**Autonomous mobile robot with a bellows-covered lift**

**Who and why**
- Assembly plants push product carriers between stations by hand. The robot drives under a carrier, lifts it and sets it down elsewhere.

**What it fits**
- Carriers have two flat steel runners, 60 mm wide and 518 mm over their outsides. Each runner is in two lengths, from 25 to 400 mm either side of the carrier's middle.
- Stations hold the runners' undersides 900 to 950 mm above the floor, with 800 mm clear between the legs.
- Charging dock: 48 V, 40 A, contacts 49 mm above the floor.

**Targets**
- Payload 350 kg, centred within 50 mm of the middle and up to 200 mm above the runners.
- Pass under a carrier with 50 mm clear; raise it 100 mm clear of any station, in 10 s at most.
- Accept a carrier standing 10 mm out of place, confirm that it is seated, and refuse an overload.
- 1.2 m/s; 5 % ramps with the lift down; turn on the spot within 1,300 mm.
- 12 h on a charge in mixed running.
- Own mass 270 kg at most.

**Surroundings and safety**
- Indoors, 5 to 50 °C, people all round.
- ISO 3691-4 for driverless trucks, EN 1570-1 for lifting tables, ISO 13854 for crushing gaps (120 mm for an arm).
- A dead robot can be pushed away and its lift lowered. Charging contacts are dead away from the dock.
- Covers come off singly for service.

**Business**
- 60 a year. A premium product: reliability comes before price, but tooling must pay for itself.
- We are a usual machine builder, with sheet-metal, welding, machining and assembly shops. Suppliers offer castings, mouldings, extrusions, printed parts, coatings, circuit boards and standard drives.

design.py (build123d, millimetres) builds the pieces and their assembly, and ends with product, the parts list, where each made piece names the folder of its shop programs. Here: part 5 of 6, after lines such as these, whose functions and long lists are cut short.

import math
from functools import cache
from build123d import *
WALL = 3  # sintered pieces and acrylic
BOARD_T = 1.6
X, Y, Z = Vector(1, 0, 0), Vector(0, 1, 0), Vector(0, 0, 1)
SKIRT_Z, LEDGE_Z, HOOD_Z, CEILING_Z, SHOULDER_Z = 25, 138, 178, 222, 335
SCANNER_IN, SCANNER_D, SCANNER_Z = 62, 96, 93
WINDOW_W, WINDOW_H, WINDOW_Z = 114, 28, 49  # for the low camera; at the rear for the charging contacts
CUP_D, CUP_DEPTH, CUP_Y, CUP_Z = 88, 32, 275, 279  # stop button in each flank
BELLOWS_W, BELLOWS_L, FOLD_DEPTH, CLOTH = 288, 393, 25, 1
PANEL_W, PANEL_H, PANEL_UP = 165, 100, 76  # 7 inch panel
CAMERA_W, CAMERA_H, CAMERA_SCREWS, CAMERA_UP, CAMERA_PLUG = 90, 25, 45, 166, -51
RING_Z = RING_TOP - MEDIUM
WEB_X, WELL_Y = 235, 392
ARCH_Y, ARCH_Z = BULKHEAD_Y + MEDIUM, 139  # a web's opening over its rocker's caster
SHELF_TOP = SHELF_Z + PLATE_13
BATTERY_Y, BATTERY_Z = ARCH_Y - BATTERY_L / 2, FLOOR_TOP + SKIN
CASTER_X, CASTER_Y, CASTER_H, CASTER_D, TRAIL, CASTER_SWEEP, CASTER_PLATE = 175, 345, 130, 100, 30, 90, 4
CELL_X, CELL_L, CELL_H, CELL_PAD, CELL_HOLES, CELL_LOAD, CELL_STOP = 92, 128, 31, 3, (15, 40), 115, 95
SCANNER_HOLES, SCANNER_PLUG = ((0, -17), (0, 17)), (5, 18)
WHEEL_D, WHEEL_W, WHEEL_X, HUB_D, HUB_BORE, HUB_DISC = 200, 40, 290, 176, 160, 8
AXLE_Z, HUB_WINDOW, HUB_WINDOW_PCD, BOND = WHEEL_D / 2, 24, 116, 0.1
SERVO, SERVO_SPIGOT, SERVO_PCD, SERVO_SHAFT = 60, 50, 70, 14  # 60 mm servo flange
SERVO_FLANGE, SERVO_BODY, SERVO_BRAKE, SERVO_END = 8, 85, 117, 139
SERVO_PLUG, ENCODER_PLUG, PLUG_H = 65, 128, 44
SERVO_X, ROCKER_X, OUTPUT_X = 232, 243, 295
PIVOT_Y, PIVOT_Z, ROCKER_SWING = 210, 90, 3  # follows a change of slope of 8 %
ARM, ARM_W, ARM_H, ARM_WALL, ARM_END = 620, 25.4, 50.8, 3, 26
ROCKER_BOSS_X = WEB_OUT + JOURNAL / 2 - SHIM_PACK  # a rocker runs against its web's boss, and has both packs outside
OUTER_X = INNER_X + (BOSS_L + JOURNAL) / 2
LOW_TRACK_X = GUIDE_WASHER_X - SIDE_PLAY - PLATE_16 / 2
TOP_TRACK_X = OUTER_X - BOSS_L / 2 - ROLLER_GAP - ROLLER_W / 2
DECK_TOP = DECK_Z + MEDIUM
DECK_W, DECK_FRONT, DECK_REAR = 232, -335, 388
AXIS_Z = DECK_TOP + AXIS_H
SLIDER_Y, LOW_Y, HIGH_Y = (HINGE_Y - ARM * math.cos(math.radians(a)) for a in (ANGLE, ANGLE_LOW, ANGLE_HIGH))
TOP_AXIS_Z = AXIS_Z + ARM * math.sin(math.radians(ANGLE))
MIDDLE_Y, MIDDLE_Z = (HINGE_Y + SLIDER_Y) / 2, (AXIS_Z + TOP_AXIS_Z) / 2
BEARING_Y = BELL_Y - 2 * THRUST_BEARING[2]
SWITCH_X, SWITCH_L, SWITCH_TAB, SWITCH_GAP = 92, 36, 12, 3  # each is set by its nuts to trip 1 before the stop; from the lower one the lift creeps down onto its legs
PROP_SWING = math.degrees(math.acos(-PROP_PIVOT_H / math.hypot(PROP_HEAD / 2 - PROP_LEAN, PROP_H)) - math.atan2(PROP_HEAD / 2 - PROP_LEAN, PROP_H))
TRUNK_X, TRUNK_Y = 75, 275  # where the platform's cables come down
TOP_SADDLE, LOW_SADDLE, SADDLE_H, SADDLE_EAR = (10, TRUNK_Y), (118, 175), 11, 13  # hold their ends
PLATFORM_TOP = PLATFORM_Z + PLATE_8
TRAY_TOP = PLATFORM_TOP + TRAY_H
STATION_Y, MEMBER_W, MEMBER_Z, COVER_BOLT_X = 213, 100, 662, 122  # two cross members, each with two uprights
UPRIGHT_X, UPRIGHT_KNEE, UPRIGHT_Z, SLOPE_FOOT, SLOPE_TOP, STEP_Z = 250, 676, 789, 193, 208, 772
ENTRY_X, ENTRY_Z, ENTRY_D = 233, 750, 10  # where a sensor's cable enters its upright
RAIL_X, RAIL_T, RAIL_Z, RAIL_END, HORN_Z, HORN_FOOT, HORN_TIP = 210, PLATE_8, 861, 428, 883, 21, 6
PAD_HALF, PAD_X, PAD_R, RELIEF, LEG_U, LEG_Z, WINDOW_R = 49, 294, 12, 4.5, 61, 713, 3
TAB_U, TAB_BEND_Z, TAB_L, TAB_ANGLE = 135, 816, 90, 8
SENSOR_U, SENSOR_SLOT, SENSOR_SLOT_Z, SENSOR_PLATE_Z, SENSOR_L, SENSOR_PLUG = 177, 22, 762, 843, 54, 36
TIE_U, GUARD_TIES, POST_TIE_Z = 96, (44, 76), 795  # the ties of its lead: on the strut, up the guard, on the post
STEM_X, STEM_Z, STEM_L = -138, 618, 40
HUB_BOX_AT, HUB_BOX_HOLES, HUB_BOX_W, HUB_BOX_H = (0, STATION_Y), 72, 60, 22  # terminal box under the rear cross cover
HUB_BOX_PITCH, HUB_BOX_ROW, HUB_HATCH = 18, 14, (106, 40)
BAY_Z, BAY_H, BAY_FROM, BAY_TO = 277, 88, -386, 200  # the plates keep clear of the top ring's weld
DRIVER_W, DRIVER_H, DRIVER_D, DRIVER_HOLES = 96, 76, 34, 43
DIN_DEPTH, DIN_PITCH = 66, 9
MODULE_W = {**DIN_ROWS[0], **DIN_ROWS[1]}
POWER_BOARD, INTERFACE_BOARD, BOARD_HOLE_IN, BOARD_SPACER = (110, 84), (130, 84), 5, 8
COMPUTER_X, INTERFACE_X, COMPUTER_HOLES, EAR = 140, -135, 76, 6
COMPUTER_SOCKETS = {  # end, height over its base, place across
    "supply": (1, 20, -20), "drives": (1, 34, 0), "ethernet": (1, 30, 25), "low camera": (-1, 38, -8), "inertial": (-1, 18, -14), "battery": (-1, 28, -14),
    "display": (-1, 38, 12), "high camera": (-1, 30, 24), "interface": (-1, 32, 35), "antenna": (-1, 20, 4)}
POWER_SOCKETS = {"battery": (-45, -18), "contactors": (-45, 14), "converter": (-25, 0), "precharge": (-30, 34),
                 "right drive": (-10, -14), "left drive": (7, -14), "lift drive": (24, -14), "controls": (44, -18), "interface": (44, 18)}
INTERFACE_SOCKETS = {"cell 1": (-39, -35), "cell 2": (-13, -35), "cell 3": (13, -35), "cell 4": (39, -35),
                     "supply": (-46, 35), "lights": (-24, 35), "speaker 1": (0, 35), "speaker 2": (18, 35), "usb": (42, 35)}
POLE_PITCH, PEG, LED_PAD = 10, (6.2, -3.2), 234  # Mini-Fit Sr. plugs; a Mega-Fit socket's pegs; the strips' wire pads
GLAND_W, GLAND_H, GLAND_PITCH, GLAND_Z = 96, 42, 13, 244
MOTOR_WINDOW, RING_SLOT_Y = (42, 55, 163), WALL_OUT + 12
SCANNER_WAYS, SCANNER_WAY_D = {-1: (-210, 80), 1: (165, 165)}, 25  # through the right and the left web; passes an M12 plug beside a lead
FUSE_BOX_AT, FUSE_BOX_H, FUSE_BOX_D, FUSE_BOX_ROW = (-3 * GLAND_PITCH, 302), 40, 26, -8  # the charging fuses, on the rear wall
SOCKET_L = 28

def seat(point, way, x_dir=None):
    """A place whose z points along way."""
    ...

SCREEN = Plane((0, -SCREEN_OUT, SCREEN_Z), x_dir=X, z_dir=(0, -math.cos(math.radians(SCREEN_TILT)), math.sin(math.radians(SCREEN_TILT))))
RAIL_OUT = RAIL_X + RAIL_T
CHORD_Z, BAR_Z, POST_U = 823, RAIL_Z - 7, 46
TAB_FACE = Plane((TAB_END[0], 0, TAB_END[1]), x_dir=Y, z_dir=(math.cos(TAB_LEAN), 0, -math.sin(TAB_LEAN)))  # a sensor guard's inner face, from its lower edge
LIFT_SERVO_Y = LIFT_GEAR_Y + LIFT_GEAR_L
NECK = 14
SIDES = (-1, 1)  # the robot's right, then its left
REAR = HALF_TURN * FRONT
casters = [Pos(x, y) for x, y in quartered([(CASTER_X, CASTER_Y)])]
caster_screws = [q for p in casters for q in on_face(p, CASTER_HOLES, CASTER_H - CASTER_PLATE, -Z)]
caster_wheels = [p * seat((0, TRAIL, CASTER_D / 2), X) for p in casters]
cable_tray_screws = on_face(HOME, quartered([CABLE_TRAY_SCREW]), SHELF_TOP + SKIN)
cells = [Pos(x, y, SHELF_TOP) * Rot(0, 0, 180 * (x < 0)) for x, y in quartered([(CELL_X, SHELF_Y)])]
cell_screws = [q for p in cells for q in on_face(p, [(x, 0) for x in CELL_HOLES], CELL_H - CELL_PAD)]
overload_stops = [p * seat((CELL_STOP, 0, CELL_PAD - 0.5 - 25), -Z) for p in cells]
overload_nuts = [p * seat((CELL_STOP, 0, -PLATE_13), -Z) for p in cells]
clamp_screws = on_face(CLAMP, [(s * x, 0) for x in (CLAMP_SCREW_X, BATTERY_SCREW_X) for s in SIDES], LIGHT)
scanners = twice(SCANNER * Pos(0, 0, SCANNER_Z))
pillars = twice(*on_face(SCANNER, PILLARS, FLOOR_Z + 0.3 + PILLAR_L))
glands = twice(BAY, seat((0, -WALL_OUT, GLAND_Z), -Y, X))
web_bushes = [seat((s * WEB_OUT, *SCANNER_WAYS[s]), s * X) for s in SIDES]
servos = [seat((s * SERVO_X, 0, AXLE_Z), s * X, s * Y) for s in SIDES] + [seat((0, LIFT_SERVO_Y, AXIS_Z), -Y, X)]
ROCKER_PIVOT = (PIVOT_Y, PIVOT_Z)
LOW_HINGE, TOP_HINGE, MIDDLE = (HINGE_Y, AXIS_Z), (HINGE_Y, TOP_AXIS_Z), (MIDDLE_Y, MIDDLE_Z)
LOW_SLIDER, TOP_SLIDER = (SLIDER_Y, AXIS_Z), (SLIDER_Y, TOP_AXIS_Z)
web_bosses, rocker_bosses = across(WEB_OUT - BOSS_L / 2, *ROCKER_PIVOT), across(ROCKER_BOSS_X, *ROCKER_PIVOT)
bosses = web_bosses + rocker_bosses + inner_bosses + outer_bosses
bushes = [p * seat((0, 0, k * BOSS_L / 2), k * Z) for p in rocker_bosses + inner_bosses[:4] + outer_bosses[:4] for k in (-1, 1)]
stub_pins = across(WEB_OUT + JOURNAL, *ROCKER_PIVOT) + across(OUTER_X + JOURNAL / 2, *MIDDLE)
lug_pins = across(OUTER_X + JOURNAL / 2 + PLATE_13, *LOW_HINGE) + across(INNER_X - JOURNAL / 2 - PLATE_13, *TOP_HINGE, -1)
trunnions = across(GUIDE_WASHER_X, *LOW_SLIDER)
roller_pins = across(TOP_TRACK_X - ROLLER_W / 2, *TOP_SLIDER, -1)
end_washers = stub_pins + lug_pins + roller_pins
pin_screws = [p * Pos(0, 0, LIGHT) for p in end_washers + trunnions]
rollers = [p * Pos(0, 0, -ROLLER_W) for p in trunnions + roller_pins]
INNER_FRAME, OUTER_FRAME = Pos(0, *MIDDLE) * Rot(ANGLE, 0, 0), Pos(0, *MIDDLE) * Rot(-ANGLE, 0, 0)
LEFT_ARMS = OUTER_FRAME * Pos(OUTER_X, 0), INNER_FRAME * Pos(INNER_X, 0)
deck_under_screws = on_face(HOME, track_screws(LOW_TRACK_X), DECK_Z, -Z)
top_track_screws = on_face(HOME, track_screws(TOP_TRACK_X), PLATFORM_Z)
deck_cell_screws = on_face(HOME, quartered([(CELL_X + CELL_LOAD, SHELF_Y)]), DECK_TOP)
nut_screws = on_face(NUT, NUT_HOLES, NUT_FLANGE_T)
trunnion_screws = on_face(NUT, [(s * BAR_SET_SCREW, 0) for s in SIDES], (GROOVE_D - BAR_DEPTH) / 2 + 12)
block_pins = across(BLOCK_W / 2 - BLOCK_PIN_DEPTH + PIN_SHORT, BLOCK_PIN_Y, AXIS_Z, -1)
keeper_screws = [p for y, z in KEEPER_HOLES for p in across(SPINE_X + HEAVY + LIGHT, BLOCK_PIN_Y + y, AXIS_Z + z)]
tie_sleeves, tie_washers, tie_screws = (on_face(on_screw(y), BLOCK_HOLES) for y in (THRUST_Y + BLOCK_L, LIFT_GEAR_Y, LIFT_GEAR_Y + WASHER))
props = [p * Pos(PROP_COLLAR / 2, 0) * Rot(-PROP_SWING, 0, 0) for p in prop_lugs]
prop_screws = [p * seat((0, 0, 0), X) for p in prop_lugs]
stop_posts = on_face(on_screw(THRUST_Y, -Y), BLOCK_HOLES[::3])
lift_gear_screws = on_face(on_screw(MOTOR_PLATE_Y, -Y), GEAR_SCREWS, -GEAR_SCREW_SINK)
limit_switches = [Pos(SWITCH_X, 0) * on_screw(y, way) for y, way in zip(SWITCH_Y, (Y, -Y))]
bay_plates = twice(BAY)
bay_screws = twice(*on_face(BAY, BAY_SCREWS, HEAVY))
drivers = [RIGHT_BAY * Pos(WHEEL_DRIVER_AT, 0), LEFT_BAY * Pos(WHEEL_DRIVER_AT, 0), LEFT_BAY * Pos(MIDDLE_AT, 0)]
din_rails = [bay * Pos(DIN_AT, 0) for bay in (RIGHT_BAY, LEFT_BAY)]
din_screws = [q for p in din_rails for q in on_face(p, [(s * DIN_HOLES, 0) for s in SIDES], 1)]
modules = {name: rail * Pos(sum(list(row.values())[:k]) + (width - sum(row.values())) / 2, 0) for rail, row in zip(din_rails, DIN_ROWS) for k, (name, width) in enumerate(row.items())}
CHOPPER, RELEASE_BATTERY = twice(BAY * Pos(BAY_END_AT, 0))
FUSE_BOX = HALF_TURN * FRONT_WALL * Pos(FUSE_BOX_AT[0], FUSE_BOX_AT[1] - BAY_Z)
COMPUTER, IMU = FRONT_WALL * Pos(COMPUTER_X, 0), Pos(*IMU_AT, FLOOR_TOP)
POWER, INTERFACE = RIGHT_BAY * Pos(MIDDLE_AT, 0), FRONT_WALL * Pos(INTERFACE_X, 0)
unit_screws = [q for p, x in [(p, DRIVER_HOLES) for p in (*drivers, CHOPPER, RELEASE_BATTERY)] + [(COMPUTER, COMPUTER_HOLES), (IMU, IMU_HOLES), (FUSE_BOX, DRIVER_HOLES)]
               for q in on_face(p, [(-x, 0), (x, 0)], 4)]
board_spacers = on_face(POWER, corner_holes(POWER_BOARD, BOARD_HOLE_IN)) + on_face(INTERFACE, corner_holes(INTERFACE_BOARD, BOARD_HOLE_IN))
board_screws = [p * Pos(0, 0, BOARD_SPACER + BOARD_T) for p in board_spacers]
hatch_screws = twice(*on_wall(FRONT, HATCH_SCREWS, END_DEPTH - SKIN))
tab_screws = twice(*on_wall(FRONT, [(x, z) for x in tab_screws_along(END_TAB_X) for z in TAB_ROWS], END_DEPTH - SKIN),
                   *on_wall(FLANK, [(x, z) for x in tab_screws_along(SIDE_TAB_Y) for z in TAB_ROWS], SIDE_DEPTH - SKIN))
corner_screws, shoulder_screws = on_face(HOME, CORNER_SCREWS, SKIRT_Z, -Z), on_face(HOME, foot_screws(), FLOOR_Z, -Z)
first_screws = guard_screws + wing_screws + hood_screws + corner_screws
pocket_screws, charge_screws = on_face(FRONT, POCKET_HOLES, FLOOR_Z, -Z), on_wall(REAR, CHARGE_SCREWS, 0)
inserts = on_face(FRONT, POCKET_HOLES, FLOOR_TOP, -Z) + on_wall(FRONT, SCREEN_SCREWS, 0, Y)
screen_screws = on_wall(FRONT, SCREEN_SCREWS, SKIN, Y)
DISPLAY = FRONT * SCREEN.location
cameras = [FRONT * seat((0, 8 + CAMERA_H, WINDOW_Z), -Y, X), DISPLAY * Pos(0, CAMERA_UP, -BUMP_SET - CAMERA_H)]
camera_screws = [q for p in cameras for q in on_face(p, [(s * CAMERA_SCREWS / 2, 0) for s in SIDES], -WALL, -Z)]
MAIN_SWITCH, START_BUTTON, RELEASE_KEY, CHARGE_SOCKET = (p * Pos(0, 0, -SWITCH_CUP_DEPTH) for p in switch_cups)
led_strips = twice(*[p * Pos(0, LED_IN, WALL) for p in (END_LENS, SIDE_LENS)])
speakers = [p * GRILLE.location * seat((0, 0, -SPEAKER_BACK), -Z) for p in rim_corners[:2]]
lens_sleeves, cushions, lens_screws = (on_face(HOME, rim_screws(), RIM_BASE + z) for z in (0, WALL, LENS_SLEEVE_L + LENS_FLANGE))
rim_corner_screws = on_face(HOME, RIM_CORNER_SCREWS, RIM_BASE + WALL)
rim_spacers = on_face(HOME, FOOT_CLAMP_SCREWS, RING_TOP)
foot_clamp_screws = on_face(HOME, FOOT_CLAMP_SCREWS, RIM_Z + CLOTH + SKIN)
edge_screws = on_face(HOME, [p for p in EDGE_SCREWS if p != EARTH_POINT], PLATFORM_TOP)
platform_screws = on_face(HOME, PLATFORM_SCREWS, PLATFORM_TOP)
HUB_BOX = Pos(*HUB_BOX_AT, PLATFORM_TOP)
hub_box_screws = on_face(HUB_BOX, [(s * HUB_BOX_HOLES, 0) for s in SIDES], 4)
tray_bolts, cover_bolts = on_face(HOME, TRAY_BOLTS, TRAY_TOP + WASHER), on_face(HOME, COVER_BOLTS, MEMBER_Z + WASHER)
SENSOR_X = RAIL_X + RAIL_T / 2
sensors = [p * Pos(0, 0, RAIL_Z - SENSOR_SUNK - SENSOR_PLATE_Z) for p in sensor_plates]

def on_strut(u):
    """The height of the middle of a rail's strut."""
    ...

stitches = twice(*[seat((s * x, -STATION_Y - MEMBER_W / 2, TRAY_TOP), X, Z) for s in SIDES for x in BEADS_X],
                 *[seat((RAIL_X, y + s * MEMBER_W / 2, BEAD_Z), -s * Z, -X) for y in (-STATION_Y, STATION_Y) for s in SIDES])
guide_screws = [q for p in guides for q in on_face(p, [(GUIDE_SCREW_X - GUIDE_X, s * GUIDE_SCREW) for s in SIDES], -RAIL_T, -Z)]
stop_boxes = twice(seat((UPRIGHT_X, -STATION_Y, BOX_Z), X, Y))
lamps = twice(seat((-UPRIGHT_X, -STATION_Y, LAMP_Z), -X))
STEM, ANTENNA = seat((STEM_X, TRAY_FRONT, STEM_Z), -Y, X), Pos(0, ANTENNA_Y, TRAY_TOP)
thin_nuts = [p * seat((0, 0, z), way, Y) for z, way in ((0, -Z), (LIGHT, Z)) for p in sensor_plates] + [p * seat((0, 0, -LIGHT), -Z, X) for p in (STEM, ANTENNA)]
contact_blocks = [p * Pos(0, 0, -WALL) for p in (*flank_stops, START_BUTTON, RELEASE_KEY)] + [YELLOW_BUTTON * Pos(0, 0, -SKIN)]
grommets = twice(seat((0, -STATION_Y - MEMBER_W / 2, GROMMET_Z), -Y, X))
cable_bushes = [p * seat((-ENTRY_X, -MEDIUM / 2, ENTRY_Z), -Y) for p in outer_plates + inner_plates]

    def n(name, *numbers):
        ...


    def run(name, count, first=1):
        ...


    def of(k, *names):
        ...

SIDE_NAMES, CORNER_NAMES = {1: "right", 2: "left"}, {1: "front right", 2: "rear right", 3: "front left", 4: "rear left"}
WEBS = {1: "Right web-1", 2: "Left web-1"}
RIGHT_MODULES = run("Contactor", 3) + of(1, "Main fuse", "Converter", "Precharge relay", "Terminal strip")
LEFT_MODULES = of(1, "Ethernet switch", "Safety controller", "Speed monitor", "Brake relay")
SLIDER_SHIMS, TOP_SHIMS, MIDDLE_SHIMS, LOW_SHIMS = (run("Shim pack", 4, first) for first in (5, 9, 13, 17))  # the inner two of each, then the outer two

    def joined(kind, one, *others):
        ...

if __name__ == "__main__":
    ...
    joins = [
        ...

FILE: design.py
        *[j for k in SIDE_NAMES for j in joined("press", f"Spring bolt-{k}", *of(k, "Bump sleeve", "Droop ring"))],
        *[[f"Servo rotor-{k}", sun, "clamp"] for k, sun in enumerate(("Hub sun-1", "Hub sun-2", "Lift sun-1"), 1)],
        *joined("press", "Thrust block-1", *run("Block pin", 2)), ["Ball screw-1", "Screw hub-1", "clamp"], ["Lift output-1", "Gear hub-1", "clamp"],
        *joined("clamp", "DIN rail-1", *RIGHT_MODULES),
        *joined("clamp", "DIN rail-2", *LEFT_MODULES),
        *[j for k in (1, 2) for j in joined("press", f"Scanner bracket-{k}", *n("Fence pin", 2 * k - 1, 2 * k))],
        *[[f"Gland plate-{k}", wall, "snap"] for k, wall in enumerate((WEBS[1], "End wall-1", WEBS[2], "End wall-2"), 1)],
        *[[f"Web bush-{k}", web, "snap"] for k, web in WEBS.items()],
        *joined("press", "Camera pocket-1", *run("Insert", 2)),
        *joined("press", "Display housing-1", *run("Insert", 4, 3)),
        *[[bush, plate, "snap"] for bush, plate in zip(run("Cable bush", 4) + ["Tray bush-1"], run("Outer cross plate", 2) + run("Inner cross plate", 2) + ["Tray-1"])],
        *[j for k in (1, 2) for j in joined("tie", f"Rail-{k}", *run("Cable tie", 2, 2 * k - 1), *run("Post tie", 2, 2 * k - 1), *run("Guard tie", 4, 4 * k - 3))],
        *joined("tie", "Arm-4", *n("Arm tie", 1, 2)), *joined("tie", "Arm-2", *n("Arm tie", 3, 4)),
        *joined("glue", "Upper rear cover-1", *run("Switch cup", 4)),
        *[of(k, f"{side} lens", f"{side} felt") + ["glue"] for side in ("End", "Side") for k in (1, 2)],
        *joined("glue", "Display glass-1", "Display housing-1", "Display panel-1"),
        *[[f"LED strip-{k}", lens, "glue"] for k, lens in enumerate(("End lens-1", "Side lens-1", "End lens-2", "Side lens-2"), 1)],
        *[j for k in (1, 2) for j in ([f"Scanner post-{k}", f"Scanner hood-{k}", "glue"], [f"Stop cup-{k}", f"Upper side cover-{k}", "glue"],
                                          [f"Loudspeaker-{k}", f"Rim corner-{k}", "glue"], [f"Grommet-{k}", f"Outer cross plate-{k}", "snap"])],
    ]

    def hinge(name, on, moves, at, axis=(1, 0, 0), **more):
        return {"name": name, "type": "hinge", "on": on, "moves": moves, "at": at, "axis": axis, **more}

    LIFT_RANGE = [round(LOW_Y - SLIDER_Y, 2), round(HIGH_Y - SLIDER_Y, 2)]  # 256 at the platform from stop to stop
    SIGNS = {1: -1, 2: 1}
    joints = [
        {"name": "lift", "type": "slide", "on": "base", "moves": "crossbar", "at": (0, *LOW_SLIDER), "axis": (0, 1, 0), "range": LIFT_RANGE},
        hinge("screw", "base", "screw", (0, BEARING_Y, AXIS_Z), (0, 1, 0)),
        hinge("lift rotor", "base", "lift rotor", (0, LIFT_SERVO_Y, AXIS_Z), (0, 1, 0)),
        hinge("inner arms", "crossbar", "inner frame", (0, *LOW_SLIDER)),
        hinge("outer arms", "base", "outer frame", (0, *LOW_HINGE)),
        hinge("platform", "inner frame", "platform", (0, *TOP_HINGE)),
        *[hinge(f"{side} prop", "base", f"{side} prop", tuple(props[k - 1].position), (-SIGNS[k], 0, 0), range=[0, round(PROP_SWING, 2)], after={"lift": LIFT_RANGE[1]}, holds_by="hand")
          for k, side in SIDE_NAMES.items()],
        *[j for k, side in SIDE_NAMES.items() for j in (
            hinge(f"{side} lower roller", "crossbar", f"{side} lower roller", (SIGNS[k] * LOW_TRACK_X, *LOW_SLIDER)),
            hinge(f"{side} upper roller", "outer frame", f"{side} upper roller", (SIGNS[k] * TOP_TRACK_X, *TOP_SLIDER)),
            hinge(f"{side} rocker", "base", f"{side} rocker", (SIGNS[k] * ROCKER_BOSS_X, *ROCKER_PIVOT), range=[-ROCKER_SWING, ROCKER_SWING]),
            hinge(f"{side} wheel", f"{side} rocker", f"{side} wheel", (SIGNS[k] * WHEEL_X, 0, AXLE_Z)),
            hinge(f"{side} rotor", f"{side} rocker", f"{side} rotor", (SIGNS[k] * SERVO_X, 0, AXLE_Z)))],
        *[j for (k, corner), place, wheel in zip(CORNER_NAMES.items(), casters, caster_wheels) for j in (
            hinge(f"{corner} swivel", "base" if k % 2 else f"{SIDE_NAMES[k // 2]} rocker", f"{corner} fork", (place.position.X, place.position.Y, CASTER_H - 18), (0, 0, 1)),
            hinge(f"{corner} caster", f"{corner} fork", f"{corner} caster", tuple(wheel.position)))],
    ]

    # ------------------------------------------------------------ order of assembly
    def put(copies, way=None, travel=60, **more):
        copies = [copies] if isinstance(copies, str) else copies
        return {"put": copies, **({"from": tuple(way), "travel": travel} if way else {}), **more}

    def axis_of(place):
        return Vector(*[round(v, 4) for v in place.z_axis.direction])

    def fit(name, places, travel, first=1, sign=1):
        """Steps that bring copies in along their own z, one step for each direction."""
        ways = {}
        for k, place in enumerate(places, first):
            ways.setdefault(tuple(axis_of(place) * sign), []).append(f"{name}-{k}")
        return [put(copies, way, travel) for way, copies in ways.items()]

    def group(name, *steps):
        return {"group": name, "steps": list(steps)}

    def close_pins(first, count):
        """End washer and screw on pins that are in place."""
        span = slice(first - 1, first - 1 + count)
        return fit("End washer", end_washers[span], 40, first) + fit("Pin screw", pin_screws[span], 40, first)

    def thread_on(shims):
        """Shim packs over the free end of the right and the left pin."""
        return [put(shim, s * X, 40) for shim, s in zip(shims, SIDES)]

    def servo_on(k):
        way = -axis_of(servos[k - 1])
        return [put(of(k, "Servo stator", "Servo rotor", "Servo brake", "Servo encoder"), way, 40), put(run("Servo screw", 4, 4 * k - 3), way, 20)]

    def limit_switch(k):
        way = axis_of(limit_switches[k - 1])
        return [put(f"Switch bracket-{k}", Z, 90), put(run("Switch screw", 2, 2 * k - 1), Z, 15), put(f"Limit switch-{k}", -way, 40), put(f"Switch nut-{k}", way, 25), put(f"Switch nut-{k + 2}", -way, 25)]

    def level_nuts(first):
        return [put(run("Pillar nut", 3, first + 3 * k), path=[(0, 0, 90), (160 * s, 0, 0)]) for k, s in enumerate(SIDES)]

    def scissor_frame(name, arm, boss, bush):
        tube = f"{name.split()[0].capitalize()} cross tube"
        return group(name, put(f"Arm-{arm}"), put(run(tube, 2), X), put(f"Arm-{arm + 1}", X),
                     *fit("Boss", bosses[boss - 1:boss + 5], 40, boss), *fit("Bush", bushes[bush - 1:bush + 7], 20, bush))

    chassis = [
        put("Floor plate-1"), put("Battery tray-1", Z), put(run("Battery guide", 2), Z), put("Right web-1", -X), put("Left web-1", X), *fit("Boss", web_bosses, 50),
        *[put(f"Boss plate-{k}", path=[(-50 * s, 0, 0), (0, 0, 320)]) for k, s in SIGNS.items()], put(run("Bulkhead", 4), Z, 320),
        put(run("Caster shelf", 2), -Y, 160), put(run("Cell shelf", 2), Z, 140), put("End wall-1", -Y, 90), put("End wall-2", Y, 90),
        put(n("Floor stay", 1, 2), -Y, 80), put(n("Floor stay", 3, 4), Y, 80), put("Spring bracket-1", -X), put("Spring bracket-2", X), put("Top ring-1", Z),
        put(run("Prop lug", 2), Z), put(run("Service prop", 2), Z), *fit("Prop screw", prop_screws, 30),
        *[put(f"Stub pin-{k}", path=[(-90 * s, 0, 0), (0, -120, 0), (0, 0, 300)]) for k, s in SIGNS.items()], *fit("Shoulder screw", shoulder_screws, 12), *fit("Gland plate", glands, 12), *fit("Web bush", web_bushes, 12),
    ]
    wheel_drives = [step for k, side in SIDE_NAMES.items() for out in [SIGNS[k] * X] for step in (
        group(f"{side} wheel", put(f"Wheel hub-{k}"), put(f"Tyre-{k}", out)),
        group(f"{side} drive", put(f"Rocker-{k}"), put(f"Boss-{2 + k}", out), put(f"Spring seat-{k}", out), put(f"Caster arm-{k}", -out), put(f"Bogie shelf-{k}", Z),
              *fit("Bush", bushes[2 * k - 2:2 * k], 20, 2 * k - 1), put(of(k, "Hub gearbox", "Hub sun", "Hub output"), out), put(run("Gearbox screw", 6, 6 * k - 5), out, 25), *servo_on(k),
              put(f"@{side} wheel", out), put(run("Wheel screw", 6, 6 * k - 5), out, 25)),
        put(f"@{side} drive", out, 270), put(f"Shim pack-{k}", out, 40), put(f"Shim pack-{k + 2}", out, 40), *close_pins(k, 1), put(f"Bump sleeve-{k}", out, 100),
        group(f"{side} bolt", put(f"Spring bolt-{k}"), put(f"Spring washer-{k}", Z, 150), put(f"Droop ring-{k}", Z, 150)), put(f"@{side} bolt", -Z, 190),
        put(f"Spring nut-{k}", Z, 15))]
    equipment = [
        *[put(of(k, "Caster plate", "Caster fork", "Caster wheel"), -Z, 140) for k in CORNER_NAMES], *fit("Caster screw", caster_screws, 25),
        put(run("Load cell", 4), Z, 130), *fit("Cell screw", cell_screws, 45), *fit("Overload stop", overload_stops, 190), *fit("Overload nut", overload_nuts, 175),
        put("Inertial sensor-1", Z, 40), put(n("Unit screw", 13, 14), Z, 15), put("Cable tray-1", Z, 130), *fit("Cable tray screw", cable_tray_screws, 12),
        *fit("Pillar", pillars, 20), *level_nuts(1), *level_nuts(7),
        *[step for k, s in SIGNS.items() for step in (
            group(f"scanner {k}", put(f"Scanner bracket-{k}"), put(run("Fence pin", 2, 2 * k - 1), Z, 12), put(of(k, "Scanner", "Scanner optics"), Z), put(run("Scanner screw", 2, 2 * k - 1), -Z, 15)),
            put(f"@scanner {k}", path=[(0, 0, 18), (130 * s, 0, 0)]))],
        *level_nuts(13),
        group("low camera", put("Camera pocket-1"), *fit("Insert", inserts[:2], 12), put(of(1, "Depth camera", "Camera face"), -Y, 40), *fit("Camera screw", camera_screws[:2], 12)),
        put("@low camera", -Y), *fit("Pocket screw", pocket_screws, 15),
        *fit("Bay plate", bay_plates, 120), *fit("Bay screw", bay_screws, 15), *fit("Servo driver", drivers, 110), *fit("DIN rail", din_rails, 110), *fit("Rail screw", din_screws, 12),
        *[put(module, way, 110) for row, way in ((RIGHT_MODULES, -X), (LEFT_MODULES, X)) for module in row], put("Brake chopper-1", -X, 110), put("Release battery-1", X, 110),
        put("Computer-1", -Y, 80), put("Charge fuse box-1", Y, 80), *fit("Unit screw", unit_screws[:12], 15), *fit("Unit screw", unit_screws[14:], 15, 15), *fit("Board spacer", board_spacers, 12),
        put("Power board-1", -X, 100), put("Interface board-1", -Y, 70), *fit("Board screw", board_screws, 12),
    ]
    lift = [
        group("lift motor", put("Motor plate-1"), put(of(1, "Lift gearbox", "Lift sun", "Lift output"), Y), *fit("Lift gear screw", lift_gear_screws, 30), *servo_on(3),
              put(of(1, "Gear hub", "Spider", "Screw hub"), -Y, 30), put("Bell tube-1", -Y, 90)),
        group("spindle", put("Crossbar-1"), put(of(1, "Ball screw", "Ball nut"), -Y, 330), *fit("Nut screw", nut_screws, 35)),
        group("actuator", put("Thrust block-1"), *fit("Stop post", stop_posts, 15), *[put(of(k, "Thrust inner ring", "Thrust outer ring"), Y, 45) for k in (1, 2)],
              put("@spindle", -Y, 100), put("Lock nut-1", Y, 50), put("@lift motor", Y, 50),
              put(run("Tie sleeve", 2), X, 30), put(run("Tie sleeve", 2, 3), -X, 30), *fit("Block washer", tie_washers, 15), *fit("Block screw", tie_screws, 115)),
        scissor_frame("inner frame", 1, 5, 5), scissor_frame("outer frame", 3, 11, 13),
        group("scissor", put("@inner frame"), put("@outer frame", path=[(0, 0, -40), tuple(axis_of(INNER_FRAME * seat((0, 0, 0), Y)) * 800)]),
              put(MIDDLE_SHIMS[:2], Z), *fit("Stub pin", stub_pins[2:], 90, 3, -1), *fit("Roller pin", roller_pins, 70, sign=-1), *thread_on(MIDDLE_SHIMS[2:]), *close_pins(3, 2)),
        group("upper frame", put("Upper frame-1"), put(run("Lug", 4, 5), -Z), put(run("Rest leg", 4), -Z)),
        group("lift", put("Deck-1"), put("Rear tube-1", Z), put(run("Lug", 4), Z, 80), put(run("Spine", 2), Z, 80), put("@actuator", Z, 100), *fit("Block pin", block_pins, 40, sign=-1),
              put(run("Pin keeper", 2), Z, 50), *fit("Keeper screw", keeper_screws, 15),
              *limit_switch(2), put("Cable saddle-1", Z, 20), put("Saddle screw-1", Z, 15),
              put("@scissor", Z, 120), put(SLIDER_SHIMS[:2], Z), *fit("Trunnion", trunnions, 110), *thread_on(SLIDER_SHIMS[2:]), *fit("Trunnion screw", trunnion_screws, 20), *limit_switch(1),
              put(LOW_SHIMS, path=[(0, 0, 60), (0, 120, 0)]), *[put(f"Lug pin-{k}", path=[(-73 * s, 0, 0), (0, 0, 80), (0, 120, 0)]) for k, s in SIGNS.items()], *close_pins(5, 2), put(run("Arm tie", 4), in_place="tied"),
              put("@upper frame", Z, 320), put(TOP_SHIMS, Y, 80), *fit("Lug pin", lug_pins[2:], 80, 3, -1),
              *[put(of(k, "Roller sleeve", "Roller"), axis_of(place), 30) for k, place in enumerate(rollers, 1)], *close_pins(7, 2), *close_pins(9, 2),
              *[put(f"Track-{k}", path=[tuple(axis_of(place) * clear), (0, -400, 0)]) for k, (place, clear) in enumerate(zip(rollers, (19, 19, 35, 35)), 1)],
              *fit("Guide washer", trunnions, 15), *fit("Pin screw", pin_screws[10:], 20, 11),
              *fit("Frame screw", deck_under_screws, 25), *fit("Frame screw", top_track_screws, 25, 5)),
        put("@lift", Z, 150), *fit("Deck screw", deck_cell_screws, 30),
    ]
    corners = [
        put("Wheel guard-1", -X, 120), put("Wheel guard-2", X, 120),
        put("End wing-1", -Y, 90), put("End wing-2", Y, 90), put("Side wing-1", -X, 130), put("Side wing-2", X, 130), put("Blind post-1", X - Y, 170), put("Blind post-2", Y - X, 170),
        *[step for k, s in SIGNS.items() for step in (
            group(f"hood {k}", put(f"Scanner hood-{k}"), put(f"Scanner post-{k}", (X + Y) * s)), put([f"@hood {k}", f"Scanner skirt-{k}"], (X + Y) * s, 200))],
        *fit("Cover screw", first_screws, 12),
        *[group(f"lens {k}", put(f"{side} lens-{j}"), put(f"LED strip-{k}", Z, 10), put(f"{side} felt-{j}", -Z, 10)) for k, (side, j) in enumerate((("End", 1), ("Side", 1), ("End", 2), ("Side", 2)), 1)],
        put(run("End shim", 2) + run("Side shim", 2), Z), put([f"@lens {k}" for k in range(1, 5)], Z),
        *[group(f"speaker {k}", put(f"Rim corner-{k}"), put(f"Loudspeaker-{k}", (axis_of(place).X, axis_of(place).Y, 0), 20)) for k, place in enumerate(speakers, 1)],
        put(["@speaker 1", "@speaker 2", *n("Rim corner", 3, 4)], Z), *fit("Rim screw", rim_corner_screws, 15),
        *fit("Lens cushion", cushions, 15), *fit("Lens sleeve", lens_sleeves, 15), *fit("Lens screw", lens_screws, 18), *fit("Rim spacer", rim_spacers, 15), put("Top plate-1", Z, 230),
    ]
    top = [
        group("bellows", put("Bellows-1"), put("Side clamp bar-1", X, 30), put("Side clamp bar-2", -X, 30), put("End clamp bar-1", Y, 30), put("End clamp bar-2", -Y, 30),
              put("Platform-1", Z), *fit("Edge screw", edge_screws, 15), put("Earth screw-1", Z, 20)),
        put("@bellows", Z, 230), put("Foot clamp-1", Z, 240), *fit("Foot clamp screw", foot_clamp_screws, 15), *fit("Platform screw", platform_screws, 20),
        put("Terminal box-1", Z), *fit("Terminal box screw", hub_box_screws, 15), put("Cable saddle-2", Z, 20), put("Saddle screw-2", Z, 15),
        *[group(f"sensor {k}", put(of(k, "Carrier sensor", "Sensor face")), put(f"Thin nut-{4 + k}", Z, 30)) for k in range(1, 5)],
        group("fixture", put("Tray-1"), put(run("Tray sleeve", 12), -Z), put("Nose-1", -Y), put("Nose weld-1", in_place="poured"),
              put(run("Outer cross plate", 2) + run("Inner cross plate", 2), Z), put(run("Box cap", 2) + run("Lamp cap", 2), Z, 160),
              put(run("Rail", 2), Z, 90), put(run("Stitch weld", len(stitches)), in_place="poured"), put(run("Sensor plate", 4), Z, 45), put([f"@sensor {k}" for k in range(1, 5)], Z, 90),
              *[step for k, s in enumerate((1, 1, -1, -1), 1) for step in (
                  put(f"Thin nut-{k}", path=[(0, 0, -40), (90 * s, 0, 0)]), put(of(k, "Plug nut", "Sensor plug"), path=[(0, 0, -9), (90 * s, 0, 0)]))],
              put(run("Guide block", 4), Z), *fit("Guide screw", guide_screws, 20),
              *[put(of(k, "Stop box", "Stop box lid", "Box stop collar", "Box mushroom", "Box reset button"), axis_of(place)) for k, place in enumerate(stop_boxes, 1)],
              *[put(run("Box screw", 2, 2 * k - 1), path=[(150 * s, 0, 0), (0, 0, 200)]) for k, s in SIGNS.items()],
              *[put(of(k, "Lamp base", "Lamp dome"), axis_of(place)) for k, place in enumerate(lamps, 1)], *[put(f"Lamp nut-{k}", path=[(-150 * s, 0, 0), (0, 0, 200)]) for k, s in SIGNS.items()],
              *fit("Grommet", grommets, 15), *fit("Cable bush", cable_bushes, 10), put("Tray bush-1", Y, 10), put(run("Cable tie", 4) + run("Post tie", 4) + run("Guard tie", 8), in_place="tied"),
              put(of(1, "Stop stem", "Stem stop collar", "Stem mushroom"), -Y), put("Antenna-1", Z), *fit("Thin nut", thin_nuts[8:], 15, 9),
              put(of(2, "Button bezel", "Button cap"), -Y), put("Contact block-5", Y, 20)),
        put("@fixture", Z), put(run("Cover sleeve", 4), Z), put(run("Cross cover", 2), Z, 230),
        *[put(run("Washer", 4, 4 * k - 3), path=[(0, 0, 10), (-80 * s, 0, 0), (0, 0, 260)]) for k, s in SIGNS.items()], put(run("Washer", 4, 9), Z, 230),
        *fit("Tray bolt", tray_bolts, 55), *fit("Cover bolt", cover_bolts, 85),
    ]

    covers = [  # last, so that each comes off alone, and the battery after it
        put("Battery-1", Y, 730), put("Battery clamp-1", Y, 220), *fit("Clamp screw", clamp_screws[:2], 15), *fit("Battery screw", clamp_screws[2:], 15), put("Hatch-1", -Y, 80), put("Hatch-2", Y, 80),
        group("front", put("Display housing-1"), *fit("Insert", inserts[2:], 12, 3), put("Display glass-1", SCREEN.z_dir, 15), put("Display panel-1", -SCREEN.z_dir, 70),
              put(of(2, "Depth camera", "Camera face"), SCREEN.z_dir, 35), *fit("Camera screw", camera_screws[2:], 20, 3), put("Upper front cover-1", Y), *fit("Display screw", screen_screws, 15)),
        group("rear", put("Upper rear cover-1"), put(run("Switch cup", 4), Y, 30), put(["Main switch knob-1", "Release key-1", "Charge socket-1"], Y, 50), put(of(1, "Button bezel", "Button cap"), Y, 40),
              put(["Main switch-1", *n("Contact block", 3, 4), "Socket nut-1"], -Y, 30)),
        group("charger", put("Lower rear cover-1"), put(["Charge block-1", *run("Charge contact", 2), "Pilot contact-1"], -Y, 20), *fit("Charge screw", charge_screws, 15)),
        *[group(f"{side} flank", put(f"Upper side cover-{k}"), put(f"Stop cup-{k}", SIGNS[k] * X, 40), put(of(k, "Flank stop collar", "Flank mushroom"), SIGNS[k] * X, 50),
                put(f"Contact block-{k}", -SIGNS[k] * X, 20)) for k, side in SIDE_NAMES.items()],
        put(["Lower end cover-1", "@front"], -Y, 100), put(["@charger", "@rear"], Y, 100),
        put(["Lower side cover-1", "@right flank"], -X, 130), put(["Lower side cover-2", "@left flank"], X, 130),
        *fit("Cover screw", hatch_screws + tab_screws, 12, len(first_screws) + 1),
    ]

    # ------------------------------------------------------------ wiring
    # Rails
    #   48 V, 25 A (60 A peak): battery > main switch > 50 A fuse > power board; back by the black lead.
    #   48 V drive bus: power board > contactor 1 > contactor 2 > power board > a 20 A fuse for each driver. The chopper on the right driver's bus terminals burns what the battery refuses.
    #   48 V precharge, 1 A: contactor 1 > precharge relay > resistor on the power board > bus. Contactor 1 and the relay close first, contactor 2 a second later; then the relay opens.
    #   48 V charge, 40 A, a 10 mm2 core for each pole: plus contact > charge contactor > 50 A fuse > the battery's charge port; back by the black leads and the fuse box's minus bar.
    #   24 V pilot, 0.3 A, from the dock: pilot contact > the charge contactor's coil > minus contact. It comes last and goes first, and needs nothing of the robot's, so a flat or switched-off robot charges.
    #   48 V cable charge, 10 A, 2 x 1.5 mm2: socket in the rear cover > 15 A fuse > the same charge port. At 10 % the battery shuts its own output off, and charging wakes it.
    #   24 V, 10 A: power board > 10 A fuse > converter > power board > safety controller, and from its terminals switch, computer, scanners, drivers' logic, brake relay and platform;
    #     power board > interface board > lights.
    #   24 V, 0.8 A: release battery > key switch > brake relay, for the two wheel brakes (key to the left) or the lift's (to the right); it is charged back through the same lead.
    #   5 V, 3 A: the computer's USB ports, for display, cameras and inertial sensor. 5 V, 2 A: the interface board's converter, for the loudspeakers and the load cells' 3.3 V.
    # Who works what
    #   Each servo (10 A, 30 A peak): its own driver, by the orange cable. Its encoder: that driver and, looped through it, the speed monitor, by the green ones. Limit switches: the lift driver's inputs.
    #   Each brake (24 V, 0.4 A): the brake relay, by its own lead. It is open only while the safety controller allows it and the driver asks; with the key held, a dead robot is pushed by hand,
    #     or its lift let down. Only the lift's driver has its dynamic-braking jumper in: dead, it shorts the motor, so the full load sinks at about 3 mm/s. The wheels' drivers leave their motors open.
    #   Drivers: CANopen from the computer, by the violet cables; safe torque off, logic supply and brake request from and to the safety controller, by the yellow ones.
    #   Scanners, both flank stops, start button: the safety controller's two-channel inputs, by the yellow cables.
    #     On any stop it watches the drives brake to rest, takes their torque off, and drops brake relay and both contactors.
    #   The speed monitor gives it speed, direction and lift height. By these it switches the scanners' fields, and allows 0.3 m/s and 0.5 m/s2 with the lift more than 100 up.
    #   Both drive contactors and the precharge relay: each coil, with its mirror contact, has a lead of its own to the terminal strip, and cores of its own from there to the safety controller.
    #     So has the charge contactor's mirror contact, which bars driving while it is closed.
    #   Scans: from each scanner by the Ethernet switch to the computer, by the blue cables.
    #   Three stops, two reset buttons, yellow button, four carrier sensors and two lamps on the fixture: the terminal box, and from there the trunk along the scissor arms to the safety controller.
    #   Load cells, light strips, loudspeakers: the interface board. That board, cameras, display, inertial sensor, antenna and the battery's CAN: the computer.
    # The runs on the cable tray and along the bays are tied into looms; those ties are left out
    PLUS, MINUS, SUPPLY, MOTOR, FEEDBACK, BUS, SAFE, DATA = (f"{c} rubber" for c in ("#c0281e", "black", "#55595e", "#e8741a", "#2f8f4e", "#6b3fa0", "#e6c619", "#2b5fa8"))
    BEND, _ = 3.2, None  # bend radius in diameters; a coordinate that stays

    def cable(d, finish, *moves):
        """Straight runs with round bends; a name among the moves is the body that carries the corners after it."""
        corners, carriers, body = [], [], "base"
        for move in moves:
            if isinstance(move, str):
                body = move
                continue
            corner = Vector(*[tuple(corners[-1])[k] if new is None else new for k, new in enumerate(move)])
            if not corners or corner != corners[-1]:
                corners.append(corner)
                carriers.append(body)
        ways = [(b - a).normalized() for a, b in zip(corners, corners[1:])]
        points = [(carriers[0], corners[0], ways[0])]
        for body, corner, before, after in zip(carriers[1:], corners[1:], ways, ways[1:]):
            half = math.radians(before.get_angle(after)) / 2
            if half > 0.01:
                leg, inward = BEND * d * math.tan(half), (after - before).normalized()
                points += [(body, corner - before * leg, before), (body, corner + inward * leg * math.tan(half / 2), (before + after).normalized()), (body, corner + after * leg, after)]
        points.append((carriers[-1], corners[-1], ways[-1]))
        return {"d": d, "finish": finish, "through": [[body, [round(v, 2) for v in point], [round(v, 3) for v in way]] for body, point, way in points]}

    def spot(place, x=0, y=0, z=0):
        return (place * Pos(x, y, z)).position

    def driver(k, column, row):
        return spot(drivers[k], 24 * column, 24 * row, DRIVER_D + 6)

    def terminal(name, k, row):
        return spot(modules[name], (k - (MODULE_W[name] // DIN_PITCH - 1) / 2) * DIN_PITCH, 33 * row, DIN_DEPTH - 15)

    def power(name, pole=0):
        return spot(POWER, *POWER_SOCKETS[name], BOARD_SPACER + BOARD_T) + Z * (pole * POLE_PITCH / 2)

    def interface(name):
        return spot(INTERFACE, *INTERFACE_SOCKETS[name], BOARD_SPACER + BOARD_T)

    def computer(name):
        end, out, up = COMPUTER_SOCKETS[name]
        return spot(COMPUTER, end * (COMPUTER_HOLES - EAR - 1), up, out)

    def into(socket, lane):
        """Along a lane of a side bay, then into a socket."""
        return [(math.copysign(lane, socket.X), socket.Y, socket.Z), socket]

    def out_of(socket, lane):
        return into(socket, lane)[::-1]

    def link(one, other, lane):
        return out_of(one, lane) + into(other, lane)

    def to_board(name, y):
        socket = interface(name)
        return [(_, y, _), (socket.X, _, socket.Z), socket]

    def to_computer(name, lane):
        socket = computer(name)
        return [(lane, socket.Y, socket.Z), socket]

    def past_gland(name):
        socket = computer(name)
        return [(_, socket.Y, _), (socket.X - 14, _, socket.Z), socket]

    def up_to_bay(x, row, socket, lane):
        """Up through the deck at x, and out through a row of that side's gland plate."""
        return [(x, _, _), (_, _, BAY_Z + row * GLAND_PITCH), (math.copysign(lane, socket.X), _, _), *into(socket, lane)]

    def across_to(one, right, column, other, left):
        """From the right bay to the left one, over the cable tray."""
        return [*out_of(one, right), (_, column * GLAND_PITCH, BAY_Z - GLAND_PITCH), (-RISER_X, _, _), (_, _, CROSS_Z), *up_to_bay(RISER_X, -1, other, left)]

    def round_front(one, right, y, other, left):
        """From the right bay to the left one, along the foot of the front bay."""
        return [*out_of(one, right), (_, -195, FOOT_Z), (_, -420, _), (-290, y, _), (290, _, _), (left, -420, _), (_, -385, _), *into(other, left)]

    def along_top(lane, socket):
        """Forward under the top ring of the left bay."""
        return [(lane, _, OVER_Z), (_, -150, _), *into(socket, lane)]

    def forward(column, row):
        """Along the cable tray and through the front wall."""
        return [(column * GLAND_PITCH, _, TUNNEL_Z), (_, DECK_FRONT, _), (_, -WELL_Y + 18, GLAND_Z + row * GLAND_PITCH)]

    def rearward(column):
        return [(column * GLAND_PITCH, 320, _), (_, _, GLAND_Z - GLAND_PITCH)]

    A, B, C, D, E, F = 312, 319, 326, 333, 340, 347  # lanes of a side bay, from the web outward
    RISER_X, CROSS_Z, TUNNEL_Z, FOOT_Z, OVER_Z = 178, SHELF_TOP + 6, SHELF_TOP + 15, CEILING_Z + 7, RING_Z - 3
    SOCKETS_Y, SOCKETS_Z = ARCH_Y + 14, BATTERY_Z + 136
    SWITCH, CHARGE_PLUG = spot(MAIN_SWITCH, 0, 0, -26) + Z * 6, spot(REAR, 0, 34, WINDOW_Z)
    FUSE_WAYS = [spot(FUSE_BOX, DRIVER_HOLES - EAR, 10, z) for z in (9, 19)]

    def to_stud(column):
        """Out of the rear wall, and up into the fuse box."""
        stud = spot(FUSE_BOX, (3 - column) * GLAND_PITCH, FUSE_BOX_ROW, FUSE_BOX_D - 1)
        return [(_, stud.Y + 24, _), (_, _, stud.Z), stud]

    def from_contacts(column):
        return [CHARGE_PLUG + X * (column * GLAND_PITCH), (_, 345, _), (_, _, GLAND_Z - GLAND_PITCH)]

    supply = [
        cable(7, PLUS, (-2 * GLAND_PITCH, SOCKETS_Y, SOCKETS_Z), *rearward(-2), (_, SWITCH.Y, _), (_, _, SWITCH.Z), SWITCH + X * 23),
        cable(7, PLUS, SWITCH - X * 23 - Y * 7, (-D, _, _), *into(terminal("fuse", 0, 1), D)),
        cable(7, PLUS, *link(terminal("fuse", 1, -1), power("battery", 1), F)),
        cable(7, MINUS, (-3 * GLAND_PITCH, SOCKETS_Y, SOCKETS_Z), *rearward(-3), (_, 422, _), (-F, _, _), (_, 340, _), *into(power("battery", -1), F)),
        cable(7, PLUS, *link(power("contactors", -2), terminal("contactor 1", 2, 1), D)),
        cable(7, PLUS, *link(terminal("contactor 1", 2, -1), terminal("contactor 2", 1, 1), C)),
        cable(7, PLUS, *link(terminal("contactor 2", 1, -1), power("contactors", 2), E)),
        cable(3, PLUS, *link(terminal("contactor 1", 3, -1), terminal("precharge relay", 0, -1), E)),
        cable(3, PLUS, *link(terminal("precharge relay", 0, 1), power("precharge"), D)),
        cable(6, SUPPLY, *link(power("converter"), terminal("converter", 1, -1), D)),
        cable(7, PLUS, *from_contacts(-1), (_, 436, _), (-C, _, GLAND_Z - 2), *into(terminal("charge contactor", 1, -1), C)),
        cable(7, PLUS, FUSE_WAYS[0], (-C, _, _), *into(terminal("charge contactor", 1, 1), C)),
        cable(7, PLUS, (3 * GLAND_PITCH, SOCKETS_Y, SOCKETS_Z), *rearward(3), *to_stud(3)),
        cable(7, MINUS, (2 * GLAND_PITCH, SOCKETS_Y, SOCKETS_Z), *rearward(2), *to_stud(2)),
        cable(7, MINUS, *from_contacts(1), *to_stud(1)),
        cable(7, SUPPLY, spot(CHARGE_SOCKET, 0, 11, 6 - SOCKET_L), (_, _, OVER_Z - 6), (-60, FUSE_WAYS[1].Y, FUSE_WAYS[1].Z), FUSE_WAYS[1]),
        cable(4, SUPPLY, *from_contacts(0), (_, 445, _), (-D, _, GLAND_Z - 2), *into(terminal("charge contactor", 3, -1), D)),
        cable(7, SUPPLY, *link(power("right drive"), driver(0, -1, 0), E)),
        cable(6, SUPPLY, *out_of(driver(0, 1, 1), A), *into(spot(CHOPPER, 0, 26, DRIVER_D + 6), A)),
        cable(7, SUPPLY, *across_to(power("left drive"), D, 1, driver(1, -1, 0), A)),
        cable(7, SUPPLY, *across_to(power("lift drive"), B, -1, driver(2, 1, -1), D)),
        cable(6, SUPPLY, *across_to(power("controls"), F, -3, terminal("safety", 9, -1), B)),
        cable(5, SUPPLY, *out_of(power("interface"), A), (_, 0, OVER_Z - 4), (_, -440, _), (interface("supply").X, _, interface("supply").Z), interface("supply")),
        cable(4, SUPPLY, *link(terminal("safety", 2, -1), terminal("ethernet", 2, 1), C)),
        cable(5, SUPPLY, *out_of(terminal("safety", 0, -1), B), *to_computer("supply", B)),
        cable(4, SUPPLY, *out_of(spot(RELEASE_BATTERY, 0, 26, DRIVER_D + 6), A), (_, 415, CUP_Z), spot(contact_blocks[3], -15, 0, -33)),
        cable(4, SUPPLY, spot(contact_blocks[3], 0, 15, -28), (_, _, OVER_Z), *along_top(D, terminal("brake relay", 3, 1))),
    ]

    def servo_lead(k, along, out=PLUG_H):
        return [f"{SIDE_NAMES[k]} rocker" if k in SIDE_NAMES else "base", spot(servos[k - 1], 0, out, -along)]

    def from_lift(x, column, row, socket, lane):
        """Over the left spine, and forward beside it to the gland plate."""
        return [(_, _, DECK_TOP + 112), (x, _, _), (_, _, BAY_Z + row * GLAND_PITCH), (_, column * GLAND_PITCH, _), (lane, _, _), *into(socket, lane)]

    BRAKE_PLUG = (SERVO_BODY + SERVO_BRAKE) / 2
    drives = [
        cable(8, MOTOR, *servo_lead(1, SERVO_PLUG), "base", *up_to_bay(_, -1, driver(0, -1, -1), A)),
        cable(8, MOTOR, *servo_lead(2, SERVO_PLUG), "base", *up_to_bay(_, -1, driver(1, -1, -1), C)),
        cable(8, MOTOR, *servo_lead(3, SERVO_PLUG), *from_lift(80, 1, 0, driver(2, 1, 0), C)),
        cable(6, FEEDBACK, *servo_lead(1, ENCODER_PLUG), "base", *up_to_bay(_, 1, driver(0, -1, 1), A)),
        cable(6, FEEDBACK, *servo_lead(2, ENCODER_PLUG), "base", *up_to_bay(_, 1, driver(1, -1, 1), A)),
        cable(6, FEEDBACK, *servo_lead(3, ENCODER_PLUG), *from_lift(94, 2, 0, driver(2, 0, 0), D)),
        cable(5, FEEDBACK, *round_front(driver(0, 1, -1), A, -454, terminal("speed monitor", 0, -1), B)),
        cable(5, FEEDBACK, *link(driver(1, 0, 1), terminal("speed monitor", 3, 1), B)),
        cable(5, FEEDBACK, *link(driver(2, -1, 1), terminal("speed monitor", 2, 1), C)),
        cable(4, MINUS, *servo_lead(1, BRAKE_PLUG, SERVO / 2), (_, _, 165), "base", (_, 2 * GLAND_PITCH, 190), (_, _, CROSS_Z), *up_to_bay(RISER_X, -1, terminal("brake relay", 1, -1), F)),
        cable(4, MINUS, *servo_lead(2, BRAKE_PLUG, SERVO / 2), "base", *up_to_bay(_, 0, terminal("brake relay", 2, -1), A)),
        cable(4, MINUS, *servo_lead(3, BRAKE_PLUG, SERVO / 2), *from_lift(80, 1, 1, terminal("brake relay", 2, 1), A)),
        cable(4, MINUS, spot(limit_switches[0], z=-SWITCH_L), (_, -352, _), (124, _, DECK_TOP + 6), (_, -62, _), (_, -2 * GLAND_PITCH, BAY_Z), (A, _, _), *into(driver(2, 0, 1), A)),
        cable(4, MINUS, spot(limit_switches[1], z=-SWITCH_L), (_, -GLAND_PITCH, _), (150, _, BAY_Z), (B, _, _), *into(driver(2, 1, 1), B)),
        cable(5, BUS, *out_of(driver(2, -1, 0), D), (_, -380, _), *to_computer("drives", D)),
        cable(5, BUS, *link(driver(2, 0, -1), driver(1, 0, -1), E)),
        cable(5, BUS, *across_to(driver(0, 0, 0), A, 3, driver(1, 0, 0), C)),
    ]

    def front_scanner(offset, column):
        """Through the right web, up to the cable tray, and out by the front wall."""
        (y, z), (x, up) = SCANNER_WAYS[-1], SCANNER_PLUG
        return [spot(scanners[0], x + offset, SCANNER_D / 2 + 10, up), (_, -300, _), (_, y - offset, z), (-130 - 2 * offset, _, _), (_, -130 + 3 * offset, 170), (_, _, TUNNEL_Z + 9),
                (column * GLAND_PITCH, _, _), (_, DECK_FRONT, _), (_, -WELL_Y + 18, GLAND_Z + GLAND_PITCH)]

    def rear_scanner(offset, row, socket, lane):
        """Over the rocker's tail, through the left web, and up into its bay."""
        (y, z), (x, up) = SCANNER_WAYS[1], SCANNER_PLUG
        return [spot(scanners[1], x - offset, SCANNER_D / 2 + 10, up), (_, y, _), (_, _, z + offset), (160 - 3 * offset, _, _), (_, 56, _), (_, _, BAY_Z + row * GLAND_PITCH),
                (210, 3 * GLAND_PITCH, _), (lane, _, _), *into(socket, lane)]

    def front_to_left(y, z, socket, lane):
        return [(_, y, _), (60, _, z), (lane, _, _), *into(socket, lane)]

    safety_leads = [
        cable(6, SAFE, *front_scanner(-3.5, -1), *front_to_left(-449, 244, terminal("safety", 1, -1), C)),
        cable(6, SAFE, *rear_scanner(-3.5, 0, terminal("safety", 6, -1), E)),
        cable(4, SAFE, spot(contact_blocks[0], 0, 15, -30), (_, _, 312), (_, -460, _), (C, _, _), *into(terminal("safety", 1, 1), C)),
        cable(4, SAFE, spot(contact_blocks[1], 0, 15, -30), (_, _, OVER_Z - 6), (_, 190, _), (B, 150, OVER_Z), *along_top(B, terminal("safety", 9, 1))),
        cable(4, SAFE, spot(contact_blocks[2], 0, 15, -36), (_, _, OVER_Z - 6), (250, _, _), *along_top(C, terminal("safety", 8, 1))),
        cable(5, SAFE, *round_front(driver(0, 1, 0), C, -460, terminal("safety", 3, -1), C)),
        cable(5, SAFE, *link(terminal("safety", 5, -1), driver(2, -1, -1), F)),
        cable(5, SAFE, *link(terminal("safety", 4, 1), driver(1, 1, 1), E)),
        cable(3, SAFE, *link(terminal("safety", 6, 1), terminal("speed monitor", 0, 1), A)),
        cable(3, SAFE, *link(terminal("safety", 7, -1), terminal("brake relay", 0, -1), D)),
        cable(7, SAFE, *across_to(terminal("terminals", 1, -1), E, -2, terminal("safety", 8, -1), C)),
        cable(3, SAFE, *link(terminal("contactor 1", 0, 1), terminal("terminals", 1, 1), B)),
        cable(3, SAFE, *link(terminal("contactor 2", 3, -1), terminal("terminals", 0, -1), B)),
        cable(3, SAFE, *link(terminal("precharge relay", 1, -1), terminal("terminals", 0, 1), B)),
        cable(3, SAFE, *out_of(terminal("charge contactor", 3, 1), A), (_, 322, OVER_Z - 3), (_, 200, _), *into(terminal("terminals", 1, 1), A)),
    ]
    signals = [
        *[cable(4, MINUS, spot(place, -10, 0, 15), *forward(column, row), *to_board(f"cell {k}", y))
          for k, (place, column, row, y) in enumerate(zip(cells, (-3, -2, 0, -1), (-1, -1, -1, -1), (-428, -434, -446, -440)), 1)],
        cable(4, DATA, spot(cameras[0], -CAMERA_W / 2 - 2, 0, CAMERA_H / 2), (CAMERA_PLUG, -436, _), (_, -362, _), (3 * GLAND_PITCH + 12, _, 190), (_, _, GLAND_Z + GLAND_PITCH),
              (3 * GLAND_PITCH, -WELL_Y + 8, _), *past_gland("low camera")),
        cable(4, DATA, spot(IMU, 0, 0, 16), (_, _, TUNNEL_Z), *forward(3, -1), *past_gland("inertial")),
        cable(4, BUS, (55, SOCKETS_Y, SOCKETS_Z), (_, 300, _), (_, _, TUNNEL_Z), (_, 170, _), (2 * GLAND_PITCH, 120, _), (_, DECK_FRONT, _), (_, -WELL_Y + 18, GLAND_Z), *past_gland("battery")),
        cable(4, DATA, spot(DISPLAY, -30, PANEL_UP - 38, -WALL - 7), (_, computer("display").Y, _), (20, _, _), (40, _, BAY_Z + 12), computer("display")),
        cable(3, DATA, spot(cameras[1], -CAMERA_W / 2, 0, CAMERA_H / 2), *[spot(DISPLAY, CAMERA_PLUG - 4, *p) for p in ((CAMERA_UP, -17.5), (120, -13), (70, -13))],
              (-35, -465, 298), (_, computer("high camera").Y, _), (20, _, computer("high camera").Z), computer("high camera")),
        cable(4, DATA, interface("usb"), (_, computer("interface").Y, _), computer("interface")),
        cable(5, DATA, *out_of(terminal("ethernet", 0, 1), B), *to_computer("ethernet", B)),
        cable(5, DATA, *link(terminal("ethernet", 2, -1), terminal("safety", 0, 1), B)),
        cable(5, DATA, *front_scanner(3.5, 0), *front_to_left(-444, 257, terminal("ethernet", 0, -1), B)),
        cable(5, DATA, *rear_scanner(3.5, 1, terminal("ethernet", 1, 1), F)),
    ]
    LIGHT_Z, UNDER_RING = SHOULDER_Z + 18, RING_Z - 6

    def led(k, end):
        return spot(led_strips[k], end * LED_PAD, 0, BOARD_T)

    def led_link(one, other):
        """From the end of one strip round a corner of the rim to the next."""
        end, side = sorted((one, other), key=lambda pad: abs(pad.X))
        return cable(3, MINUS, end, (_, _, LIGHT_Z), (side.X, math.copysign(BELLOWS_L - 40, side.Y), _), (_, side.Y, _), side)

    def speaker(k, x, lane):
        back = spot(speakers[k], 0, 0, 5)
        s = math.copysign(1, back.X)
        return cable(3, MINUS, back, (back.X - 13 * s, back.Y + 13, _), (150 * s, _, _), (x, -RING_SLOT_Y, _), (_, _, UNDER_RING - 4), *to_board(f"speaker {k + 1}", lane))

    lights = [
        cable(3, MINUS, led(0, -1), (_, _, LIGHT_Z + 6), (-20, -RING_SLOT_Y, _), (_, _, UNDER_RING), *to_board("lights", -452)),
        led_link(led(0, 1), led(3, -1)), led_link(led(3, 1), led(2, -1)), led_link(led(2, 1), led(1, -1)),
        speaker(0, -36, -440), speaker(1, 8, -446),
    ]
    TRAY_Z, WAY_X = PLATFORM_TOP + HUB_BOX_H / 2, SLOPE_FOOT + 22

    def to_port(sx, row, k):
        """Along the rear cross member and down into the k-th socket from the terminal box's end."""
        port = spot(HUB_BOX, sx * (3 - k) * HUB_BOX_PITCH, row * HUB_BOX_ROW, HUB_BOX_H - 1)
        return [(_, port.Y, TRAY_TOP + 6 + 6 * k), (port.X, _, _), port]

    def under_tray(sx, k, y=_):
        """Rearward under the tray, and up through its hatch."""
        return [(sx * (84 + 8 * k), y, TRAY_Z), (_, STATION_Y - HUB_BOX_ROW, _), *to_port(sx, -1, k)]

    def down_upright(sx, sy, k):
        if sy > 0:
            return [(sx * (WAY_X + 7 * (1 - k)), STATION_Y + HUB_BOX_ROW, _), *to_port(sx, 1, k)]
        return [(sx * (WAY_X - 7 * k), _, _)] * k + [(sx * (WAY_X - 7 * k), 2 + 6 * k - STATION_Y, TRAY_Z), *under_tray(sx, k + 1, 8 * k - 160)]

    def sensor_lead(place):
        """Round the foot of its guard, up the guard's edge, along the strut and down the post."""
        plug = spot(place, 0, 0, -SENSOR_L - SENSOR_PLUG)
        s = math.copysign(1, plug.X)
        station, beside_rail, post = plug.Y - s * SENSOR_U, RAIL_OUT + 2.1, (LEG_U + POST_U) / 2
        at = lambda x, u, z: (s * x, station + s * u, z)
        on_guard = lambda up: at(RAIL_X + (edge := TAB_FACE.from_local_coords((0, up, RAIL_T / 2))).X, TAB_U - 2.1, edge.Z)
        return cable(4, MINUS, "platform", plug, at(SENSOR_X, SENSOR_U, 738), at(SENSOR_X - 3, TAB_U - 6, 738), on_guard(GUARD_TIES[0] - 8), on_guard(GUARD_TIES[1] + 6),
                     at(beside_rail + 2, TAB_U - 12, on_strut(TAB_U - 12)), at(beside_rail, TIE_U + 6, on_strut(TIE_U + 6)), at(beside_rail, post, on_strut(post)), at(beside_rail, post, POST_TIE_Z - 12),
                     at(ENTRY_X, 84, 776), at(ENTRY_X, 84, ENTRY_Z), at(ENTRY_X, 28, ENTRY_Z), at(WAY_X + 7, HUB_BOX_ROW, 690), *down_upright(s, station, 0))

    def down_the_arms(d, x):
        """From under the platform along the back of the inner arm, over the middle pivot in a free loop, and along the outer arm."""
        outer, inner = (lambda u, arm=arm: spot(arm, x, u, (ARM_H + d) / 2 + 0.1) for arm in LEFT_ARMS)
        return ["inner frame", inner(240 + 3 * x), inner(135), "outer frame", (OUTER_X + x, MIDDLE_Y - 25, MIDDLE_Z + 115 + d), outer(-60), outer(225 + 3 * x), "base"]

    fixture = [
        *[sensor_lead(place) for place in sensors],
        *[cable(5, SAFE, "platform", place.position, *down_upright(s, -s, 1)) for s, place in zip((1, -1), stop_boxes)],
        *[cable(4, MINUS, "platform", spot(place, 0, 0, -NECK), *down_upright(s, s, 1)) for s, place in zip(SIDES, lamps)],
        cable(4, SAFE, "platform", spot(STEM, 0, 0, -12), (_, -290, _), *under_tray(-1, 0)),
        cable(4, SAFE, "platform", spot(contact_blocks[4], 0, 0, -40), (_, -400, STEM_Z), (_, -310, _), *under_tray(1, 0)),
        cable(8, SAFE, "platform", spot(HUB_BOX, -30, HUB_BOX_W / 2, SADDLE_H), (_, TRUNK_Y, _), (TRUNK_X, _, _), (_, _, TOP_AXIS_Z + 10), *down_the_arms(8, -3),
              (LOW_SADDLE[0], _, _), (_, _, DECK_TOP + SADDLE_H), (_, 130, _), (_, 80, BAY_Z + GLAND_PITCH), (_, 2 * GLAND_PITCH, _), (D, _, _), *into(terminal("safety", 7, 1), D)),
        cable(4, MINUS, "platform", spot(ANTENNA, 0, 0, -12), (_, _, PLATFORM_TOP + 5), (TRUNK_X + 5, TRUNK_Y + 14, _), (_, _, TOP_AXIS_Z + 18), *down_the_arms(4, 3.5),
              (LOW_SADDLE[0] + 16, _, _), (_, _, DECK_TOP + 5), (_, 130, _), (_, 95, TUNNEL_Z + 7), (GLAND_PITCH, _, _), (_, DECK_FRONT, _), (_, -WELL_Y + 18, GLAND_Z), *past_gland("antenna")),
    ]
    EARTH = "#9fc22a rubber"
    earths = [  # against static charge, past the load cells and to the display's cover; each end is a ring terminal under that screw
        # The deck's is on the rear right cell, far behind the tracks and 20 under the lowest sweep of the arm.
        cable(3, EARTH, spot(deck_cell_screws[1], z=10) + Y * 6, (_, _, DECK_TOP + 21), (-CELL_X - CELL_HOLES[1], _, _), spot(cell_screws[3], z=10) + Y * 6),
        cable(3, EARTH, spot(screen_screws[2], z=2.2), (_, -450, _), (COMPUTER_X + COMPUTER_HOLES, _, BAY_Z), spot(unit_screws[11], z=4)),
    ]
